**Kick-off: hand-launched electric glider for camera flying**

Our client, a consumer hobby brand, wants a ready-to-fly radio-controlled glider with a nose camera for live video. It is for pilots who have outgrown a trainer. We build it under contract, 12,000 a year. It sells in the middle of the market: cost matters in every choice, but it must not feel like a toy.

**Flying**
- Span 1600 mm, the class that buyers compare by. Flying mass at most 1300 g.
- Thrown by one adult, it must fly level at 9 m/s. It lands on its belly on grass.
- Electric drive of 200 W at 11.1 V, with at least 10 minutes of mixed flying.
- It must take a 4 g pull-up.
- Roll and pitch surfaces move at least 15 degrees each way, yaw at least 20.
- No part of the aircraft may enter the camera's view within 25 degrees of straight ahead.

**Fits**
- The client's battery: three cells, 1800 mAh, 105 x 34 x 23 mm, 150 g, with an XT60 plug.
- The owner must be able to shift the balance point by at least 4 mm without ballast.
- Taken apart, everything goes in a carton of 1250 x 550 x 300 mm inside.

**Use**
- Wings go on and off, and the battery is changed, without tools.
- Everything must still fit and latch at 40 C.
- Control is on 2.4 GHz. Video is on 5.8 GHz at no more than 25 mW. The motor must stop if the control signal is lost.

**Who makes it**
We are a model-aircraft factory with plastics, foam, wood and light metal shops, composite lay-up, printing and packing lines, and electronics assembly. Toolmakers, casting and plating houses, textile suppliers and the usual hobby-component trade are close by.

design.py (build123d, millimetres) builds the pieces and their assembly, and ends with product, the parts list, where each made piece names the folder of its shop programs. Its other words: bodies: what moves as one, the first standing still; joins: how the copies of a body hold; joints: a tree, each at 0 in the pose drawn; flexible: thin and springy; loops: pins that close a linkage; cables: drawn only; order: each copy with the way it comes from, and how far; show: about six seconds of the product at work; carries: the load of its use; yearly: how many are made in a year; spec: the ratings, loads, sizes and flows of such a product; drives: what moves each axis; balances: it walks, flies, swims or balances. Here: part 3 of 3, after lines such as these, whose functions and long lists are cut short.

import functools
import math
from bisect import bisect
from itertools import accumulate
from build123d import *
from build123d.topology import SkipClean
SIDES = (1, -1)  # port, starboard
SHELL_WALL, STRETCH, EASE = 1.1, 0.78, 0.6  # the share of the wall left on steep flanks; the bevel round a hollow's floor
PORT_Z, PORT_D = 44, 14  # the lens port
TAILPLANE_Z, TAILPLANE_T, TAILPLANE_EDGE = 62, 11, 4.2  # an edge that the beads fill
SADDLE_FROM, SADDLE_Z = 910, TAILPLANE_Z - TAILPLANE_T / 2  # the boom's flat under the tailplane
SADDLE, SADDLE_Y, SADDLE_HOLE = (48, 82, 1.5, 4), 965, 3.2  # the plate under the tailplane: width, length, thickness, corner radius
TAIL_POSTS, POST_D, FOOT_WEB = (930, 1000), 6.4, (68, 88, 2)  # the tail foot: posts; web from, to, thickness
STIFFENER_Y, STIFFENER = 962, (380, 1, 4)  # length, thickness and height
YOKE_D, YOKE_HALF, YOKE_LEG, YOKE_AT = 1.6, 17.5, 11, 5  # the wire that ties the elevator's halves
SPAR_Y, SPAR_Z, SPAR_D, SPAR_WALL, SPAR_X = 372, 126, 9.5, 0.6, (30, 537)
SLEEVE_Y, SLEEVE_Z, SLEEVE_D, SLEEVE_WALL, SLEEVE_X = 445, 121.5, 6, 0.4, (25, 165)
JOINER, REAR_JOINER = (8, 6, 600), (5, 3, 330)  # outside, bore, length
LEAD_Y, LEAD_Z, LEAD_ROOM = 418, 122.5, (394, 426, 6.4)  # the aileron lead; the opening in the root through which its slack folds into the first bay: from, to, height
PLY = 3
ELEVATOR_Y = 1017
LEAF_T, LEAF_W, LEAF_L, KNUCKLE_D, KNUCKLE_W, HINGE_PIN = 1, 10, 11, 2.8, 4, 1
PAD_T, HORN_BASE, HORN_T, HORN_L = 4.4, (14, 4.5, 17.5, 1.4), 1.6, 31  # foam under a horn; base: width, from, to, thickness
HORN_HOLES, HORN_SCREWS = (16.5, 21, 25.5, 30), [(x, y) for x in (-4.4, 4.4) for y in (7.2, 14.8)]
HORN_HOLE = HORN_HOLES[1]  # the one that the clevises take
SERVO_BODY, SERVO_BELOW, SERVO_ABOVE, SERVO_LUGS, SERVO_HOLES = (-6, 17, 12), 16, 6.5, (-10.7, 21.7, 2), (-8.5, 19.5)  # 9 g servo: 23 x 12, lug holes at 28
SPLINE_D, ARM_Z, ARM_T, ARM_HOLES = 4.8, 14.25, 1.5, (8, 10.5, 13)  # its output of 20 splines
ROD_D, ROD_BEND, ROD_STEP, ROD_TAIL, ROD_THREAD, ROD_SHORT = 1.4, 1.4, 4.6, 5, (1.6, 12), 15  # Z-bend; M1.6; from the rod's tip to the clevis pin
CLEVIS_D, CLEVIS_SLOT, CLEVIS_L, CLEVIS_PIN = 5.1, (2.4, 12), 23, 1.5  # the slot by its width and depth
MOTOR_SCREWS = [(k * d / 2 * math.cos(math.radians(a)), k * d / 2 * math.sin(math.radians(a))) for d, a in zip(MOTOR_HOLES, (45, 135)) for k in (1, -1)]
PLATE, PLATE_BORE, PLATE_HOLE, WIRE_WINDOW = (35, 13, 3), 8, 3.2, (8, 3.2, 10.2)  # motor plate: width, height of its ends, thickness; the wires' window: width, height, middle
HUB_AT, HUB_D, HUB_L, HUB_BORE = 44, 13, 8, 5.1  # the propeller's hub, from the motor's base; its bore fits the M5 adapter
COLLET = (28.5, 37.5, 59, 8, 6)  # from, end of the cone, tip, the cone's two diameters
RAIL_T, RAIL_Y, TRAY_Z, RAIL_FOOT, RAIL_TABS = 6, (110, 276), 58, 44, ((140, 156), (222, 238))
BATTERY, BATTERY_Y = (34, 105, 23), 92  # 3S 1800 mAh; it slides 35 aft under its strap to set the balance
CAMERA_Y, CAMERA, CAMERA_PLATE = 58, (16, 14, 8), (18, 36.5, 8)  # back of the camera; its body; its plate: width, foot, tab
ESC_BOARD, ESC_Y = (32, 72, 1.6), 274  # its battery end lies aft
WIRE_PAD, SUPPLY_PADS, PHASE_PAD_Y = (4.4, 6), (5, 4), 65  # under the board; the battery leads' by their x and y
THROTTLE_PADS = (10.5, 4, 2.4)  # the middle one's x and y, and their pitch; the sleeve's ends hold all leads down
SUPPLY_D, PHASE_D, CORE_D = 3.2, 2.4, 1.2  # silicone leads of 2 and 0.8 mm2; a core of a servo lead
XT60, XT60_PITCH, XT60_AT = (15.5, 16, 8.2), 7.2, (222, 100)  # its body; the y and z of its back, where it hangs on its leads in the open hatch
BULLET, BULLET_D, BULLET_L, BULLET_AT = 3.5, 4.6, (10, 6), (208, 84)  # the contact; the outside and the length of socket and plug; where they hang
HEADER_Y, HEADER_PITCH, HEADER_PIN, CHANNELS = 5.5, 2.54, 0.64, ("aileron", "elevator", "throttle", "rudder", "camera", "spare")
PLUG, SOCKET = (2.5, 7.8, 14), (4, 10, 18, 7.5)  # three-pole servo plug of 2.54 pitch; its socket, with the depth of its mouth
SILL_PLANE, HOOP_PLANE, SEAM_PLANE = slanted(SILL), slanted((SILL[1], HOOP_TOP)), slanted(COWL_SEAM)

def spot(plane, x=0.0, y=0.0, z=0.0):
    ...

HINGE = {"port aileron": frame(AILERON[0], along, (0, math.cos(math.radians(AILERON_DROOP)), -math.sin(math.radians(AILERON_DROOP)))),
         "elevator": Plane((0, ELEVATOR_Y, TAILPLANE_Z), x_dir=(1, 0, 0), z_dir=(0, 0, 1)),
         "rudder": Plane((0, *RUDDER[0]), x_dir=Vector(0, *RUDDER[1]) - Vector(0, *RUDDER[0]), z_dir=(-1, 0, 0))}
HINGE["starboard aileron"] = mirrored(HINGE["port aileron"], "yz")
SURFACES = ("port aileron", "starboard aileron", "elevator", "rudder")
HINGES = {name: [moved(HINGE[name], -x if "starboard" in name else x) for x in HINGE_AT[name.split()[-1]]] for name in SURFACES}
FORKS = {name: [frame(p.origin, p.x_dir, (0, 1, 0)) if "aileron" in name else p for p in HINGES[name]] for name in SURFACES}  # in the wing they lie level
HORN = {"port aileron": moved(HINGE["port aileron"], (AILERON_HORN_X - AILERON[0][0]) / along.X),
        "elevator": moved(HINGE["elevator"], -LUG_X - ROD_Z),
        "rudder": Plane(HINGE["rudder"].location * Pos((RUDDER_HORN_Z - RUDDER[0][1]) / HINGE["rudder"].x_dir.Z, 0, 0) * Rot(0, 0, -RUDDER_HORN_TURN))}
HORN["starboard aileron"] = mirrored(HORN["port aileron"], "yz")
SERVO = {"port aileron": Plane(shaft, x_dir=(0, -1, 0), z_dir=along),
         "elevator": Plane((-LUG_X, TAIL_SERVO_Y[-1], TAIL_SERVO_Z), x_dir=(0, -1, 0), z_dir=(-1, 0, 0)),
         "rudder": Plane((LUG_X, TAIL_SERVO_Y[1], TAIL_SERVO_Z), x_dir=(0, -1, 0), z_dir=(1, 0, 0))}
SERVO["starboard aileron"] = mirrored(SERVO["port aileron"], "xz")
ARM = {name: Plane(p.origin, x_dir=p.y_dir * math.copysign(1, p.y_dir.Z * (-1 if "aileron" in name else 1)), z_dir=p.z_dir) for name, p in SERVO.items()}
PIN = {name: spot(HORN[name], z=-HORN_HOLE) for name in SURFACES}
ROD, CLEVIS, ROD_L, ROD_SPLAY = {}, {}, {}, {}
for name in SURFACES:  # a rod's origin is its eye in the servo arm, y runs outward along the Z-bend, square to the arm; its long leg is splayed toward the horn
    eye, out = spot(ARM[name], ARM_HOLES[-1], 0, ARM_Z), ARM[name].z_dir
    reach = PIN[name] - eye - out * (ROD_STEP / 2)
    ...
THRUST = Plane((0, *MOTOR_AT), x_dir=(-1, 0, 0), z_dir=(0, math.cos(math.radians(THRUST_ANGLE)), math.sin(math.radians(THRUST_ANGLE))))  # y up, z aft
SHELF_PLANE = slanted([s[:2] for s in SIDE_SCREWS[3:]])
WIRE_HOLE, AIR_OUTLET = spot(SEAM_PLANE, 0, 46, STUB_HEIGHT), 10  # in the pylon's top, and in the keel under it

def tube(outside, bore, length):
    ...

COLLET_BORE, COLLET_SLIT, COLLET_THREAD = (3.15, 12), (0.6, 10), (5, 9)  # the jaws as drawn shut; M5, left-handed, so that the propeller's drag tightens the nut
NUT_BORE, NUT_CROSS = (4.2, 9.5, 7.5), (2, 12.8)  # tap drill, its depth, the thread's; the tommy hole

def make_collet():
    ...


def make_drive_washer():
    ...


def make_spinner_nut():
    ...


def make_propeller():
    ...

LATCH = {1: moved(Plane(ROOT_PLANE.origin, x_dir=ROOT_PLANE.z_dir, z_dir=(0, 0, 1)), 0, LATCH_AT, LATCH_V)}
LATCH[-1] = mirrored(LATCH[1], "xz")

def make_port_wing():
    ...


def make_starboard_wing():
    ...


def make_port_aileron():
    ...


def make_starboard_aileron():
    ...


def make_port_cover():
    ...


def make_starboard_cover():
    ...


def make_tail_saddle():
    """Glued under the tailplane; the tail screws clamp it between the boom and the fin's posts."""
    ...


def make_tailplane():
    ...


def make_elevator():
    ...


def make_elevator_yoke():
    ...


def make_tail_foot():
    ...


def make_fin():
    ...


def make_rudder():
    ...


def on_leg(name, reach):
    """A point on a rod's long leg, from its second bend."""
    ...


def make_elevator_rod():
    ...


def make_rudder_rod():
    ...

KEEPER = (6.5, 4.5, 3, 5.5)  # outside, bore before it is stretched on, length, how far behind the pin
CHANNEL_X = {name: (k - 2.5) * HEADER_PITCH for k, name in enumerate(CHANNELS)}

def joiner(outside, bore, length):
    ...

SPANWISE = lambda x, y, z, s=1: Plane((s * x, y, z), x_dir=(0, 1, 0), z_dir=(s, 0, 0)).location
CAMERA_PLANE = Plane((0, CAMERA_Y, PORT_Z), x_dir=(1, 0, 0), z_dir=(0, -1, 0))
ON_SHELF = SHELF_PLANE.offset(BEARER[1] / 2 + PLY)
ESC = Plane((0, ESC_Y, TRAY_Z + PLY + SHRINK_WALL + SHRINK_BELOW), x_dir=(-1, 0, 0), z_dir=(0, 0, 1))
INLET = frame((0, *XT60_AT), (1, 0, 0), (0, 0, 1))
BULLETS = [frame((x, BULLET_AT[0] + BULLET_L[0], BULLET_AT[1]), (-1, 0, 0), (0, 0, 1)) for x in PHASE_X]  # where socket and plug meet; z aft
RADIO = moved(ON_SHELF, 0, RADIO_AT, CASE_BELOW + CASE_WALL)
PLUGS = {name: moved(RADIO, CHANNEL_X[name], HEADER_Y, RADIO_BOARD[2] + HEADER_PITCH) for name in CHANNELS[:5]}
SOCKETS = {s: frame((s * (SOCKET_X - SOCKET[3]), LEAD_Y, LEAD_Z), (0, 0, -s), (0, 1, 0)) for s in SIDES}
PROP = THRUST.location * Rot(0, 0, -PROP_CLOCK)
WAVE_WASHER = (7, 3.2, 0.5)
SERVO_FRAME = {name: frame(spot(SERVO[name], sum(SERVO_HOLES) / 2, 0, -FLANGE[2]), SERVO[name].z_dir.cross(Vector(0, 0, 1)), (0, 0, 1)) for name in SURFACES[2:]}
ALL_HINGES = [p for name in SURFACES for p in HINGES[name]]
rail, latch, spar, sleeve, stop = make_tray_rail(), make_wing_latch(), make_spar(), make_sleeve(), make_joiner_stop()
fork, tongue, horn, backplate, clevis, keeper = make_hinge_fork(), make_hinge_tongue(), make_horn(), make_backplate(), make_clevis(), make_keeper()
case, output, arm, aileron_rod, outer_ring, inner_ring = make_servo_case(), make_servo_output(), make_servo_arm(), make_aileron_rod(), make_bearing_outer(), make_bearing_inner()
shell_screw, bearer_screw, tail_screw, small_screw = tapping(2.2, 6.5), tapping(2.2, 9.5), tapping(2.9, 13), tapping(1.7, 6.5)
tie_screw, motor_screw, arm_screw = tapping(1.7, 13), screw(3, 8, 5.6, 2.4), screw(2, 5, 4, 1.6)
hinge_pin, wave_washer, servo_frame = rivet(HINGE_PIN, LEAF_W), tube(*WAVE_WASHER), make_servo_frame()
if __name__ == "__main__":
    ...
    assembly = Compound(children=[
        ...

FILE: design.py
        *[THRUST.location * Pos(x, y, -PLATE[2] - WAVE_WASHER[2]) * Rot(180, 0, 0) * motor_screw for x, y in MOTOR_SCREWS],  # Motor screw
        THRUST.location * make_collet(),  # Collet-1
        THRUST.location * make_drive_washer(),  # Drive washer-1
        PROP * Pos(0, 0, HUB_AT + HUB_L / 2) * make_propeller(),  # Propeller-1
        THRUST.offset(HUB_AT + HUB_L).location * tube(10, 5.3, 1),  # Propeller washer-1
        THRUST.offset(HUB_AT + HUB_L + 1).location * make_spinner_nut(),  # Spinner nut-1
        Pos() * make_port_wing(),  # Port wing-1
        make_starboard_wing(),  # Starboard wing-1
        Pos() * make_port_aileron(),  # Port aileron-1
        make_starboard_aileron(),  # Starboard aileron-1
        Pos() * make_port_cover(),  # Port spar cover-1
        make_starboard_cover(),  # Starboard spar cover-1
        *[SPANWISE(SPAR_X[0], SPAR_Y, SPAR_Z, s) * spar for s in SIDES],  # Spar
        *[SPANWISE(JOINER[2] / 2 + 0.5, SPAR_Y, SPAR_Z, s) * stop for s in SIDES],  # Joiner stop
        *[SPANWISE(SLEEVE_X[0], SLEEVE_Y, SLEEVE_Z, s) * sleeve for s in SIDES],  # Joiner sleeve
        *[LATCH[s].location * latch for s in SIDES],  # Wing latch
        SPANWISE(-JOINER[2] / 2, SPAR_Y, SPAR_Z) * joiner(*JOINER),  # Main joiner-1
        SPANWISE(-REAR_JOINER[2] / 2, SLEEVE_Y, SLEEVE_Z) * joiner(*REAR_JOINER),  # Rear joiner-1
        make_tailplane(),  # Tailplane-1
        Pos(0, STIFFENER_Y, TAILPLANE_Z) * Box(*STIFFENER),  # Tailplane stiffener-1
        Pos(0, SADDLE_Y, SADDLE_Z) * make_tail_saddle(),  # Tail saddle-1
        make_elevator(),  # Elevator-1
        Pos(0, ELEVATOR_Y + YOKE_AT, TAILPLANE_Z) * make_elevator_yoke(),  # Elevator yoke-1
        make_fin(),  # Fin-1
        make_rudder(),  # Rudder-1
        make_tail_foot(),  # Tail foot-1
        *[Pos(0, y, SADDLE_Z - SHELL_WALL) * Rot(180, 0, 0) * tail_screw for y in TAIL_POSTS],  # Tail screw
        *[p.location * Rot(180, 0, 0) * fork for name in SURFACES for p in FORKS[name]],  # Hinge fork
        *[p.location * tongue for p in ALL_HINGES],  # Hinge tongue
        *[p.location * Rot(0, 90, 0) * Pos(0, 0, LEAF_W / 2) * hinge_pin for p in ALL_HINGES],  # Hinge pin
        *[HORN[name].location * horn for name in SURFACES],  # Horn
        *[HORN[name].offset(PAD_T / 2).location * backplate for name in SURFACES],  # Backplate
        *[HORN[name].location * Pos(x, y, -PAD_T / 2 - HORN_BASE[3]) * Rot(180, 0, 0) * small_screw for name in SURFACES for x, y in HORN_SCREWS],  # Horn screw
        *[SERVO[name].location * case for name in SURFACES],  # Servo case
        *[SERVO[name].location * output for name in SURFACES],  # Servo output
        *[ARM[name].location * arm for name in SURFACES],  # Servo arm
        *[SERVO[name].offset(ARM_Z + ARM_T / 2).location * arm_screw for name in SURFACES],  # Arm screw
        *[p.location * servo_frame for p in SERVO_FRAME.values()],  # Servo frame
        *[SERVO[name].location * Pos(x, 0, SERVO_LUGS[2]) * bearer_screw for name in SURFACES[2:] for x in SERVO_HOLES],  # Servo screw
        *[ROD[name].location * aileron_rod for name in SURFACES[:2]],  # Aileron rod
        ROD["elevator"].location * make_elevator_rod(),  # Elevator rod-1
        ROD["rudder"].location * make_rudder_rod(),  # Rudder rod-1
        *[CLEVIS[name].location * clevis for name in SURFACES],  # Clevis
        *[CLEVIS[name].location * Pos(0, -KEEPER[3], 0) * Rot(90, 0, 0) * keeper for name in SURFACES],  # Keeper
    ])


def xyz(v):
    return [round(c, 4) for c in Vector(v)]


def copies(name, first, last):
    return [f"{name}-{k}" for k in range(first, last + 1)]


def put(names, way=None, travel=30, **more):
    step = {"put": [names] if isinstance(names, str) else list(names), **more}
    return step | {"from": xyz(way), "travel": travel} if way is not None else step


def made(name, material, finish, **more):
    return {name: {"folder": name.lower().replace(" ", "_"), "material": material, "finish": finish, **more}}


def thread(male, d, pitch, start, end):
    return {"male": male, "d": d, "pitch": pitch, "from": xyz(start), "to": xyz(end)}


NUMBER = {name: k + 1 for k, name in enumerate(SURFACES)}
FIRST_HINGE = dict(zip(SURFACES, accumulate([1] + [len(HINGES[name]) for name in SURFACES])))
HINGE_NUMBERS = {name: range(FIRST_HINGE[name], FIRST_HINGE[name] + len(HINGES[name])) for name in SURFACES}
SURFACE_COPY = {name: name.capitalize() + "-1" for name in SURFACES}
CARRIER = dict(zip(SURFACES, ("Port wing-1", "Starboard wing-1", "Tailplane-1", "Fin-1")))
ROD_COPY = dict(zip(SURFACES, ("Aileron rod-1", "Aileron rod-2", "Elevator rod-1", "Rudder rod-1")))
THROW = dict(zip(SURFACES, (20, 20, 20, 25)))
WINGS = ((1, 1, "Port"), (-1, 2, "Starboard"))
TRANSISTORS = copies("High-side transistor", 1, 3) + copies("Low-side transistor", 1, 3)
SERVO_STALL, SERVO_SPEED = 0.16, 545  # N m and degrees a second at 5 V
MOTOR = "brushless outrunner motor 2212, 1400 rpm/V, 11.1 V 200 W"
SERVO_UNIT = "hobby servo 9 g, 5 V, 0.16 N m"
UP, AFT = Vector(0, 0, 1), Vector(0, 1, 0)


def surface_steps(name):
    """A control surface with its hinges, horn and backplate, built aside."""
    n, plane, seat = NUMBER[name], HINGE[name], HORN[name]
    steps = [put(SURFACE_COPY[name])] + [put("Elevator yoke-1", -UP, 12)] * (name == "elevator")
    for k in HINGE_NUMBERS[name]:
        steps += [{"group": f"hinge {k}", "steps": [put(f"Hinge tongue-{k}"), put(f"Hinge fork-{k}", -plane.y_dir, 10), put(f"Hinge pin-{k}", plane.x_dir, 12)]}, put(f"@hinge {k}", -plane.y_dir, 14)]
    steps += [put(f"Horn-{n}", -seat.z_dir, 15), put(f"Backplate-{n}", seat.z_dir, 10), put(copies("Horn screw", 4 * n - 3, 4 * n), -seat.z_dir, 35)]
    return [{"group": name, "steps": steps}, put("@" + name, FORKS[name][0].y_dir, 25)]


def linkage_steps(name):
    n, out, leg = NUMBER[name], SERVO[name].z_dir, CLEVIS[name].y_dir
    rod = [put(ROD_COPY[name]), put(f"Servo arm-{n}", along=ROD_COPY[name]),
           {"group": name + " clevis", "steps": [put(f"Clevis-{n}"), put(f"Keeper-{n}", -leg, 20)]}, put(f"@{name} clevis", leg, 14)]
    return [{"group": name + " link", "steps": rod}, put(f"@{name} link", out, 10), put(f"Arm screw-{n}", out, 8)]


def wing_steps(s, n, side):
    name = side.lower() + " aileron"
    spar = {"group": side.lower() + " spar", "steps": [put(f"Spar-{n}"), put(f"Joiner stop-{n}", (s, 0, 0), SPAR_X[1] - JOINER[2] / 2 + 10)]}
    servo = {"group": side.lower() + " servo", "steps": [put([f"Servo case-{n}", f"Servo output-{n}"]), *linkage_steps(name)]}
    steps = [put(f"{side} wing-1"), spar, put(f"@{side.lower()} spar", -UP), put([f"Joiner sleeve-{n}", f"Wing latch-{n}"], -UP), put(f"{side} spar cover-1", -UP),
             *surface_steps(name), servo, put(f"@{side.lower()} servo", -UP, 40)]
    return [put(f"Servo plug-{n + 5}", (s, 0, 0), 15), {"group": side.lower() + " wing", "steps": steps}, put(f"@{side.lower()} wing", (s, 0, 0), 300)]


def cable(d, finish, start, *way):
    """A lead from one end to the other; each end is a point and the lead's direction there."""
    points = [Vector(start[0]), *map(Vector, way[:-1]), Vector(way[-1][0])]
    ahead = [(b - a).normalized() for a, b in zip(points, points[1:])]
    turns = [start[1], *(a + b for a, b in zip(ahead, ahead[1:])), way[-1][1]]
    return {"d": d, "finish": finish, "through": [["airframe", xyz(p), xyz(Vector(t).normalized())] for p, t in zip(points, turns)]}


def lead(start, *way, side=(1, 0, 0)):
    """A ribbon of signal, plus and minus, which sets out with its signal core to that side. At a plug or pad, an end also has the step from the middle core to the signal core."""
    points, side, steps = [Vector(start[0]), *map(Vector, way[:-1]), Vector(way[-1][0])], Vector(side), []
    for ahead in [(b - a).normalized() for a, b in zip(points, points[2:])] + [Vector(way[-1][1])]:
        side = (side - ahead * side.dot(ahead)).normalized() * CORE_D
        steps.append(side)
    steps = [start[2], *steps[:-1], *(way[-1][2:] or [side])]
    cores = [[p + step * k for p, step in zip(points, steps)] for k in (1, 0, -1)]
    return [cable(CORE_D, colour, (core[0], start[1]), *core[1:-1], (core[-1], way[-1][1])) for core, colour in zip(cores, ("orange rubber", "red rubber", "brown rubber"))]


def plug_end(plug, z=PLUG[2], aside=0.0):
    return spot(plug, aside, 0, z), plug.z_dir, plug.y_dir * HEADER_PITCH


def from_plug(name, side):
    """A lead's way out of the receiver, over it to the rear (1) or the front (-1)."""
    return plug_end(PLUGS[name]), spot(PLUGS[name], 0, side * 10, PLUG[2] + 10)


def tail_lead(name):
    x, servo = CHANNEL_X[name], SERVO[name]
    boom = math.copysign(7, x)
    end = spot(servo, SERVO_BODY[1], 0, (6.2 if name == "rudder" else 2) - SERVO_BELOW)
    return lead(*from_plug(name, 1), spot(RADIO, x, 45, 18), spot(ON_SHELF, boom, 62, 0), (boom * 1.5, 370, 52), (boom * 1.3, 440, 40), (boom, 560, 42), (boom, end.Y - 90, 42),
                (end.X, end.Y - 40, end.Z), (end, AFT))


def aileron_leads(s):
    """A branch of the Y lead to the socket in the seat. The servo's own lead is plugged in before the wing is pushed home; its 100 of slack fold into the root."""
    slack = [(58, 2), (78, 2), (84, -3.5), (78, -9), (48, -9), (42, -14.5), (48, -20), (92, -20), (116, -3), (140, 0), (280, 0)]
    return [*lead(plug_end(PLUGS["aileron"], aside=s * CORE_D / 2), spot(RADIO, s * 2 - 8, 14, 34 - 2 * s), spot(RADIO, s * 3 - 8, 50, 34), (s * 3.5, 370, 108), (s * 3.5, 406, 104),
                  (s * 3.5, LEAD_Y - 1, 112), (s * 5.5, LEAD_Y, LEAD_Z - 2), plug_end(SOCKETS[s], SOCKET[3] - SOCKET[2]), side=-UP),
            *lead(plug_end(SOCKETS[s]), *[(s * x, LEAD_Y + y, LEAD_Z) for x, y in slack], ((s * (SERVO["port aileron"].origin.X - SERVO_BELOW), LEAD_Y, LEAD_Z), (s, 0, 0)), side=UP)]


def supply_leads(s, colour):
    """From the battery to its plug, and from the socket round to the controller's rear end."""
    x, pin, (_, y) = s * SUPPLY_PADS[0], s * XT60_PITCH / 2, SUPPLY_PADS
    turn = [spot(ESC, -x, y, z) for y, z in ((-4, -SUPPLY_D / 2), (-15, 11), (-4, 24))]
    return [cable(SUPPLY_D, colour, ((pin, BATTERY_Y + BATTERY[1] / 2, TRAY_Z + PLY + 17), AFT), (pin, 171, 90), (spot(INLET, pin, 0, XT60[1] + 8), AFT)),
            cable(SUPPLY_D, colour, (spot(ESC, -x, y, -SUPPLY_D / 2), AFT), *turn, (spot(INLET, pin), -AFT))]


def phase_leads(k, bullet, colour):
    """From the controller's front end round to the socket, and from the plug up the pylon to the motor."""
    x = bullet.origin.X
    turn = [spot(ESC, -x, ESC_BOARD[1] + y, z) for y, z in ((4, -PHASE_D / 2), (13, 8.5), (4, 18.3))]
    return [cable(PHASE_D, colour, (spot(ESC, -x, PHASE_PAD_Y, -PHASE_D / 2), -AFT), *turn, (spot(bullet, z=-BULLET_L[0]), AFT)),
            cable(PHASE_D, colour, (spot(bullet, z=BULLET_L[1]), AFT), (x, 250, BULLET_AT[1]), (x, 298, 78), (k * 4, 380, 56), (k * 2.5, 440, 50), (k * 2.5, 474, 70), (k * 2.5, 486, 125),
                  WIRE_HOLE + (k * 2.5, 0, 0), spot(THRUST, -k * 2.5, WIRE_WINDOW[2], -8), (spot(THRUST, -k * 2.5, WIRE_WINDOW[2]), THRUST.z_dir))]


CABLES = [
    *supply_leads(1, "red rubber"), *supply_leads(-1, "black rubber"),
    *[part for phase in zip((-1, 0, 1), BULLETS, ("red rubber", "yellow rubber", "black rubber")) for part in phase_leads(*phase)],
    *lead(*from_plug("throttle", -1), (-10, 254, 124), (-17, 260, 100), (-18, 286, 86), spot(ESC, 15, -20, 9), spot(ESC, THROTTLE_PADS[0], -8, ESC_BOARD[2] + CORE_D / 2),
          (spot(ESC, *THROTTLE_PADS[:2], ESC_BOARD[2] + CORE_D / 2), -AFT, ESC.x_dir * THROTTLE_PADS[2]), side=(-1, 0, 0)),
    *lead(*from_plug("camera", -1), (14, 252, 120), (22, 215, 76), (23, 130, 66), (27, 94, 62), (24, 78, 50), (17, 60, PORT_Z), (spot(CAMERA_PLANE, CAMERA[0] / 2, 0, CAMERA[2] / 2), (-1, 0, 0))),
    *tail_lead("elevator"), *tail_lead("rudder"), *aileron_leads(1), *aileron_leads(-1),
]

product = {
    "name": "FPV pusher glider",
    "yearly": 12000,
    "pieces": {
        **made("Fuselage", "HDPE", "white plastic"),
        **made("Canopy", "PETG", "black plastic"),
        **made("Canopy frame", "ABS", "black plastic"),
        **made("Tray rail", "plywood", "plywood"), **made("Battery tray", "plywood", "plywood"), **made("Camera plate", "plywood", "plywood"),
        **made("Radio shelf", "plywood", "plywood"),
        **made("Front bearer", "beech", "beech"), **made("Rear bearer", "beech", "beech"), **made("Joiner stop", "beech", "beech"),
        **made("Port seat", "ASA", "white plastic"), **made("Starboard seat", "ASA", "white plastic"),
        **made("Port cowl", "ASA", "white plastic"), **made("Starboard cowl", "ASA", "white plastic"),
        **made("Servo frame", "ABS", "white plastic"), **made("Motor plate", "PA6-GF30", "black plastic"),
        # The M5 threads of collet and nut are cut left-handed, and listed without their hand
        **made("Collet", "aluminium 6061-T6", "aluminium", threads=[thread(True, 5, 0.8, (0, 0, COLLET[2]), (0, 0, COLLET[2] - COLLET_THREAD[1]))]),
        **made("Drive washer", "aluminium 6061-T6", "aluminium"),
        **made("Spinner nut", "aluminium 6061-T6", "black anodised", threads=[thread(False, 5, 0.8, (0, 0, 0), (0, 0, NUT_BORE[2]))]),
        **made("Propeller", "PA6-GF30", "black plastic"),
        **{k: v for name in ("Port wing", "Starboard wing", "Port aileron", "Starboard aileron", "Port spar cover", "Starboard spar cover", "Tailplane", "Elevator", "Fin", "Rudder")
           for k, v in made(name, "foam", "white plastic").items()},
        **made("Spar", "aluminium 6061-T6", "aluminium"), **made("Joiner sleeve", "aluminium 6061-T6", "aluminium"),
        **made("Wing latch", "PA6", "white plastic"), **made("Tail foot", "ABS", "white plastic"), **made("Tail saddle", "ABS", "white plastic"),
        **made("Elevator yoke", "stainless steel 304", "stainless steel"),
        **made("Hinge fork", "PA6", "white plastic"), **made("Hinge tongue", "PA6", "white plastic"),
        **made("Horn", "PA6", "white plastic"), **made("Backplate", "PA6", "white plastic"),
        **made("Clevis", "PA6", "white plastic", flexible=True, set=True, threads=[thread(False, 1.6, 0.35, (0, -CLEVIS_L, 0), (0, -CLEVIS_SLOT[1], 0))]),
        **made("Keeper", "silicone", "white rubber"),
        **made("Controller board", "FR4", "green plastic"), **made("Heat plate", "aluminium 5052-H32", "aluminium"), **made("Thermal pad", "rubber", "grey rubber"),
        **made("Receiver board", "FR4", "green plastic"), **made("Receiver case", "ABS", "black plastic"), **made("Receiver lid", "ABS", "black plastic"),
        **{k: v for piece, name in (("Aileron rod", "port aileron"), ("Elevator rod", "elevator"), ("Rudder rod", "rudder"))
           for k, v in made(piece, "stainless steel 304", "stainless steel", threads=[thread(True, 1.6, 0.35, on_leg(name, ROD_L[name]), on_leg(name, ROD_L[name] - ROD_THREAD[1]))]).items()},
        "Motor stator": {"bought": MOTOR, "finish": "copper", "material": "steel", "grams": 27, "threads": [thread(False, 3, 0.5, (x, y, 0), (x, y, 5)) for x, y in MOTOR_SCREWS]},
        "Motor rotor": {"bought": MOTOR, "finish": "steel", "material": "steel", "grams": 21},
        "Bearing outer ring": {"bought": MOTOR, "finish": "steel", "material": "steel", "grams": 0.5},
        "Bearing inner ring": {"bought": MOTOR, "finish": "steel", "material": "steel", "grams": 0.3},
        "Servo case": {"bought": SERVO_UNIT, "finish": "black plastic", "material": "ABS", "grams": 8},
        "Servo output": {"bought": SERVO_UNIT, "finish": "white plastic", "material": "acetal (POM)", "grams": 0.7, "threads": [thread(False, 2, 0.4, (0, 0, ARM_Z - ARM_T / 2), (0, 0, 8.5))]},
        "Servo arm": {"bought": "single servo arm, 15 mm, 20 splines", "finish": "white plastic", "material": "PA6", "grams": 0.3},
        "Main joiner": {"bought": "pultruded carbon tube 8 x 6 x 600", "finish": "black plastic", "material": "carbon fibre", "grams": 20},
        "Rear joiner": {"bought": "pultruded carbon tube 5 x 3 x 330", "finish": "black plastic", "material": "carbon fibre", "grams": 6.3},
        "Tailplane stiffener": {"bought": "pultruded carbon strip 4 x 1 x 380", "finish": "black plastic", "material": "carbon fibre", "grams": 2.4},
        "Battery": {"bought": "lithium polymer battery 3S 11.1 V 1800 mAh 35C with balance plug", "finish": "blue plastic", "grams": 150},
        "Battery strap": {"bought": "hook-and-loop strap 16 x 200", "finish": "black fabric", "material": "fabric", "grams": 2},
        "High-side transistor": {"bought": "P-channel MOSFET Si7141DP, 20 V 60 A", "finish": "black plastic", "grams": 0.1},
        "Low-side transistor": {"bought": "N-channel MOSFET Si7336ADP, 30 V 30 A", "finish": "black plastic", "grams": 0.1},
        # The sleeves are drawn as shrunk
        "Shrink sleeve": {"bought": "PVC heat-shrink sleeve, 50 flat x 82", "finish": "black plastic", "material": "PVC", "flexible": True, "grams": 2.5},
        "Socket sleeve": {"bought": "heat-shrink sleeve 6 x 16", "finish": "black plastic", "material": "PVC", "flexible": True, "grams": 0.1},
        "Plug sleeve": {"bought": "heat-shrink sleeve 6 x 12", "finish": "black plastic", "material": "PVC", "flexible": True, "grams": 0.1},
        "Battery socket": {"bought": "XT60H-M connector, 30 A", "finish": "yellow plastic", "grams": 3.5},
        "Battery plug": {"bought": "XT60H-F connector, 30 A", "finish": "yellow plastic", "grams": 3.3},
        "Bullet socket": {"bought": "3.5 mm bullet socket, 30 A", "finish": "brass", "material": "brass C360", "grams": 0.8},
        "Bullet plug": {"bought": "3.5 mm bullet plug, 30 A", "finish": "brass", "material": "brass C360", "grams": 0.8},
        "Pin header": {"bought": "pin header connector, 3 x 6 contacts, 2.54 pitch, 3 A", "finish": "black plastic", "grams": 1},
        "Antenna": {"bought": "tinned copper antenna wire 1 x 31", "finish": "steel", "material": "copper", "grams": 0.2},
        "Servo plug": {"bought": "three-pole servo plug, 2.54 pitch, 3 A", "finish": "black plastic", "grams": 0.4},
        "Servo socket": {"bought": "three-pole servo socket, 2.54 pitch, 3 A", "finish": "black plastic", "grams": 0.7},
        "Camera": {"bought": "FPV board camera with 5.8 GHz 25 mW transmitter, 5 V 1 W", "finish": "black plastic", "grams": 5},
        "Rail screw": {"bought": "TAPPING 2.2x6.5"}, "Cowl screw": {"bought": "TAPPING 2.2x9.5"}, "Servo screw": {"bought": "TAPPING 2.2x9.5"},
        "Receiver screw": {"bought": "TAPPING 2.2x6.5"},
        "Bearer screw": {"bought": "TAPPING 2.2x9.5"}, "Tail screw": {"bought": "TAPPING 2.9x13"}, "Horn screw": {"bought": "TAPPING 1.7x6.5"},
        "Tie screw": {"bought": "TAPPING 1.7x13"}, "Seat screw": {"bought": "TAPPING 2.2x9.5"}, "Motor screw": {"bought": "ISO7045 M3x8"},
        "Arm screw": {"bought": "ISO7045 M2x5"}, "Hinge pin": {"bought": "RIVET 1x10"},
        "Propeller washer": {"bought": "ISO7089 M5"}, "Spring washer": {"bought": "DIN137 M3"},
    },
    "bodies": {
        "airframe": ["Fuselage-1"],
        "propeller": ["Motor rotor-1", *copies("Bearing inner ring", 1, 2), "Collet-1", "Drive washer-1", "Propeller-1", "Propeller washer-1", "Spinner nut-1"],
        **{name: [SURFACE_COPY[name], f"Horn-{n}", f"Backplate-{n}", *copies("Horn screw", 4 * n - 3, 4 * n), *(f"Hinge tongue-{k}" for k in HINGE_NUMBERS[name]),
                  *["Elevator yoke-1"] * (name == "elevator")] for name, n in NUMBER.items()},
        **{name + " servo": [f"Servo output-{n}", f"Servo arm-{n}", f"Arm screw-{n}"] for name, n in NUMBER.items()},
        **{name + " rod": [ROD_COPY[name], f"Clevis-{n}", f"Keeper-{n}"] for name, n in NUMBER.items()},
    },
    "joins": [
        ["Canopy frame-1", "Canopy-1", "glue"], ["Canopy frame-1", "Fuselage-1", "snap"],
        ["Battery tray-1", "Tray rail-1", "glue"], ["Battery tray-1", "Tray rail-2", "glue"], ["Camera plate-1", "Battery tray-1", "glue"],
        ["Radio shelf-1", "Front bearer-1", "glue"], ["Radio shelf-1", "Rear bearer-1", "glue"],
        # These stick on double-sided tape, and peel off to be changed
        ["Camera-1", "Camera plate-1", "glue"], ["Receiver case-1", "Radio shelf-1", "glue"], ["Shrink sleeve-1", "Battery tray-1", "glue"],
        *[[servo_frame, "Fuselage-1", "snap"] for servo_frame in copies("Servo frame", 1, 2)],
        *[[part, "Controller board-1", "solder"] for part in TRANSISTORS],
        *[["Thermal pad-1", part, "glue"] for part in ("Heat plate-1", *TRANSISTORS)],  # both its faces are adhesive
        ["Shrink sleeve-1", "Controller board-1", "clamp"],  # hot air shrinks it tight round the board, and shuts the heat plate in
        *[[f"{end.capitalize()} sleeve-{k}", f"Bullet {end}-{k}", "clamp"] for end in ("socket", "plug") for k in (1, 2, 3)],  # these are shrunk on too
        ["Pin header-1", "Receiver board-1", "solder"], ["Antenna-1", "Receiver board-1", "solder"],
        # The plugs hold by their sprung contacts, and pull out by hand
        ["Battery plug-1", "Battery socket-1", "press"], *[[f"Bullet plug-{k}", f"Bullet socket-{k}", "press"] for k in (1, 2, 3)],
        *[[plug, "Pin header-1", "press"] for plug in copies("Servo plug", 1, 5)], *[[f"Servo plug-{n + 5}", f"Servo socket-{n}", "press"] for n in (1, 2)],
        ["Battery strap-1", "Battery-1", "tie"], ["Battery strap-1", "Battery tray-1", "tie"],  # it is pulled tight and closes on its own hooks
        ["Collet-1", "Motor rotor-1", "clamp"],  # the nut draws the slit cone into the drive washer
        *[join for s, n, side in WINGS for join in (
            *([part, f"{side} wing-1", "glue"] for part in (f"Spar-{n}", f"Joiner sleeve-{n}", f"Wing latch-{n}", f"{side} spar cover-1", f"Servo case-{n}")),
            [f"{side} spar cover-1", f"Spar-{n}", "glue"], [f"Servo socket-{n}", f"{side} seat-1", "glue"],
            [f"Joiner stop-{n}", f"Spar-{n}", "glue"], [f"Wing latch-{n}", f"{side} seat-1", "snap"])],
        ["Tailplane stiffener-1", "Tailplane-1", "glue"], ["Tail saddle-1", "Tailplane-1", "glue"], ["Elevator yoke-1", "Elevator-1", "glue"], ["Tail foot-1", "Fin-1", "glue"],
        *[join for name in SURFACES for k in HINGE_NUMBERS[name] for join in (
            [f"Hinge fork-{k}", CARRIER[name], "glue"], [f"Hinge tongue-{k}", SURFACE_COPY[name], "glue"])],
        *[[f"Keeper-{n}", f"Clevis-{n}", "press"] for n in NUMBER.values()],
        *[[f"Servo arm-{n}", f"Servo output-{n}", "press"] for n in NUMBER.values()],  # it sits on 20 splines, under its screw
    ],
    "joints": [
        {"name": "propeller", "type": "hinge", "on": "airframe", "moves": "propeller", "at": xyz(spot(THRUST, z=12)), "axis": xyz(-THRUST.z_dir)},
        # Servos and rods have no range of their own here: they follow their surfaces, within a servo's 60 degrees each way
        # A tail rod's balls are the play of its Z-bend and of its clevis in their holes, 3 degrees at most
        *[joint for name in SURFACES for joint in (
            {"name": name, "type": "hinge", "on": "airframe", "moves": name, "at": xyz(HINGES[name][0].origin), "axis": xyz(HINGE[name].x_dir), "range": [-THROW[name], THROW[name]]},
            {"name": name + " servo", "type": "hinge", "on": "airframe", "moves": name + " servo", "at": xyz(spot(SERVO[name], z=8)), "axis": xyz(SERVO[name].z_dir)},
            {"name": name + " rod", "type": "hinge" if "aileron" in name else "ball", "on": name + " servo", "moves": name + " rod", "at": xyz(ROD[name].origin), "axis": xyz(SERVO[name].z_dir)})],
    ],
    "loops": [{"between": [name + " rod", name], "at": xyz(PIN[name]), "axis": xyz(HORN[name].x_dir), **({} if "aileron" in name else {"type": "ball"})} for name in SURFACES],
    "drives": [
        {"joint": "propeller", "by": ["Motor stator-1", "Motor rotor-1"], "rated": 0.11, "peak": 0.16, "speed": 72000},
        *[{"joint": name, "by": [f"Servo case-{n}", f"Servo output-{n}"], "rated": round(SERVO_STALL / 2 * HORN_HOLE / ARM_HOLES[-1], 2),
           "peak": round(SERVO_STALL * HORN_HOLE / ARM_HOLES[-1], 2), "speed": round(SERVO_SPEED * ARM_HOLES[-1] / HORN_HOLE)} for name, n in NUMBER.items()],
    ],
    "balances": True,  # it flies; on the ground it has no wheels, and rests on its belly, its skid and one wing tip
    # 11.1 V rail: battery, 63 A -> XT60 on flying leads -> controller board, 30 A. Unplugging the XT60 is the stop; the controller also cuts the motor on signal loss and under 3.1 V a cell.
    #   Motor, 18 A: 30 A fuse -> shunt -> three half bridges with their gate drivers -> sleeved bullets -> three silicone wires of 0.8 mm2 up the pylon.
    #   The controller holds it under 22 A by the shunt, and the bridges under 100 C by a thermistor. Its back EMF is the only position sensor.
    # 5 V rail, 2.6 A: a 3 A fuse of its own, ahead of the motor's -> the controller's step-down converter, 3 A -> throttle lead -> receiver's header.
    #   Aileron servos, 0.6 A each: channel 1 -> Y lead -> sockets in the seats -> wing leads. Elevator and rudder servos, 0.6 A each: channels 2 and 4 -> leads in the boom.
    #   Each servo holds its own driver and potentiometer. Camera, 0.2 A: channel 5.
    # 3.3 V rail: the receiver's own regulator, 30 mA, for its radio and processor.
    "cables": CABLES,
    "order": [
        put("Fuselage-1"),
        *[put(f"Tray rail-{n}", path=[[-s * 22, 0, 0], [0, 0, 130]]) for s, n, _ in WINGS],
        *[put(copies("Rail screw", 3 * n - 2, 3 * n), (s, 0, 0), 15) for s, n, _ in WINGS],
        {"group": "tray", "steps": [put("Battery tray-1"), put("Camera plate-1", -UP)]},
        put("@tray", UP, 150), put("Camera-1", path=[[0, 0, 26], [0, 30, 0], [0, 0, 70]]),
        {"group": "heat plate", "steps": [put("Heat plate-1"), put("Thermal pad-1", -UP, 5)]},
        {"group": "controller", "steps": [put("Controller board-1"), put(TRANSISTORS, UP, 10), put("@heat plate", UP, 10),
                                          put("Shrink sleeve-1", in_place="threaded")]},  # slid on wide, then shrunk with hot air
        put("@controller", UP, 120),
        {"group": "receiver", "steps": [put("Receiver board-1"), put(["Pin header-1", "Antenna-1"], RADIO.z_dir, 8), put("Receiver case-1", -RADIO.z_dir, 8), put("Receiver lid-1", RADIO.z_dir, 12),
                                        put(copies("Receiver screw", 1, 2), RADIO.z_dir, 12)]},
        # The shelf is held by its front end, in the hatch, while its bearers are screwed
        {"group": "shelf", "steps": [put("Radio shelf-1"), put(["Front bearer-1", "Rear bearer-1"], -RADIO.z_dir, 15), put("@receiver", RADIO.z_dir)]},
        put("@shelf", path=[xyz(SHELF_PLANE.y_dir * -45), [0, 0, 22], [0, -130, 0], [0, 0, 100]]),
        put(["Bearer screw-1", "Bearer screw-3"], (1, 0, 0), 15), put(["Bearer screw-2", "Bearer screw-4"], (-1, 0, 0), 15),
        *[step for s, n, side in WINGS for step in (
            {"group": f"seat {n}", "steps": [put(f"{side} seat-1"), put(f"Servo socket-{n}", (-s, 0, 0), 20)]}, put(f"@seat {n}", (s, 0, 0), 45))],
        put(copies("Seat screw", 1, 3), (-1, 0, 0), 50),
        {"group": "motor", "steps": [put(["Motor stator-1", "Motor rotor-1", *copies("Bearing outer ring", 1, 2), *copies("Bearing inner ring", 1, 2)]),
                                     put("Motor plate-1", -THRUST.z_dir, 10), put(copies("Spring washer", 1, 4), -THRUST.z_dir, 5), put(copies("Motor screw", 1, 4), -THRUST.z_dir, 12)]},
        put("Port cowl-1", (1, 0, 0), 45), put("@motor", (-1, 0, 0), 45), put("Starboard cowl-1", (-1, 0, 0)),
        put([*copies("Tie screw", 1, 3), "Cowl screw-1"], (-1, 0, 0)),
        *[step for k in (1, 2, 3) for step in (
            *({"group": f"{end} {k}", "steps": [put(f"Bullet {end}-{k}"), put(f"{end.capitalize()} sleeve-{k}", AFT * way, 16)]} for end, way in (("socket", -1), ("plug", 1))),
            put(f"@socket {k}", UP, 60), put(f"@plug {k}", path=[[0, 9, 0], [0, 0, 60]]))],
        *[step for n, name in enumerate(SURFACES[2:], 1) for step in (
            put(f"Servo frame-{n}", SERVO[name].z_dir, 12), put([f"Servo case-{NUMBER[name]}", f"Servo output-{NUMBER[name]}"], SERVO[name].z_dir),
            put(copies("Servo screw", 2 * n - 1, 2 * n), SERVO[name].z_dir, 15))],
        *linkage_steps("elevator"),
        {"group": "tailplane", "steps": [put("Tailplane-1"), put("Tailplane stiffener-1", -UP, 15), put("Tail saddle-1", -UP, 10), *surface_steps("elevator")]},
        put("@tailplane", UP, 50),
        {"group": "fin", "steps": [put("Fin-1"), put("Tail foot-1", -UP, 40)]},
        put("@fin", UP), put(copies("Tail screw", 1, 2), -UP, 55),
        *surface_steps("rudder"), *linkage_steps("rudder"),
        put("Main joiner-1", (1, 0, 0), 350), put("Rear joiner-1", (1, 0, 0), 200),
        *[step for wing in WINGS for step in wing_steps(*wing)],
        *[put(plug, path=[xyz(RADIO.z_dir * 15), [0, -50, 0], [0, 0, 70]]) for plug in copies("Servo plug", 1, 5)],
        put("Battery-1", path=[[0, 40, 0], [0, 0, 130]]), put("Battery strap-1", in_place="threaded"), put("Battery socket-1", UP, 50), put("Battery plug-1", -AFT, 9),
        {"group": "canopy", "steps": [put("Canopy-1"), put("Canopy frame-1", -SILL_PLANE.z_dir, 20)]},
        put("@canopy", turn={"at": xyz(SILL_PLANE.origin), "axis": [1, 0, 0], "angle": 2.5}, path=[xyz(SILL_PLANE.z_dir * 0.2), xyz(SILL_PLANE.y_dir * 5), [0, 0, 40]]),
        put("Collet-1", THRUST.z_dir, 15), put("Drive washer-1", THRUST.z_dir, 32), put("Propeller-1", THRUST.z_dir, 20), put("Propeller washer-1", THRUST.z_dir, 12), put("Spinner nut-1", THRUST.z_dir, 12),
    ],
    "show": [
        {"move": {"propeller": 720}, "seconds": 1, "steady": True},
        {"move": {"propeller": 1800, "elevator": 20}, "seconds": 1, "steady": True},
        {"move": {"propeller": 2880, "elevator": 0, "port aileron": 20, "starboard aileron": -20, "rudder": -25}, "seconds": 1, "steady": True},
        {"move": {"propeller": 4500, "port aileron": -20, "starboard aileron": 20, "rudder": 25}, "seconds": 1.5, "steady": True},
        {"move": {"propeller": 5400, "port aileron": 0, "starboard aileron": 0, "rudder": 0, "elevator": -20}, "seconds": 1, "steady": True},
        {"move": {"propeller": 5760, "elevator": 0}, "seconds": 0.5, "steady": True},
    ],
    "carries": [{"on": ["Port wing-1", "Starboard wing-1"], "newtons": 43, "way": [0, 0, 1]}],  # lift at 4 g
    "spec": {"size": [1600, 1118, None], "grams": 1100, "volts": 11.1, "watts": 200},  # the flying mass, with its battery
}
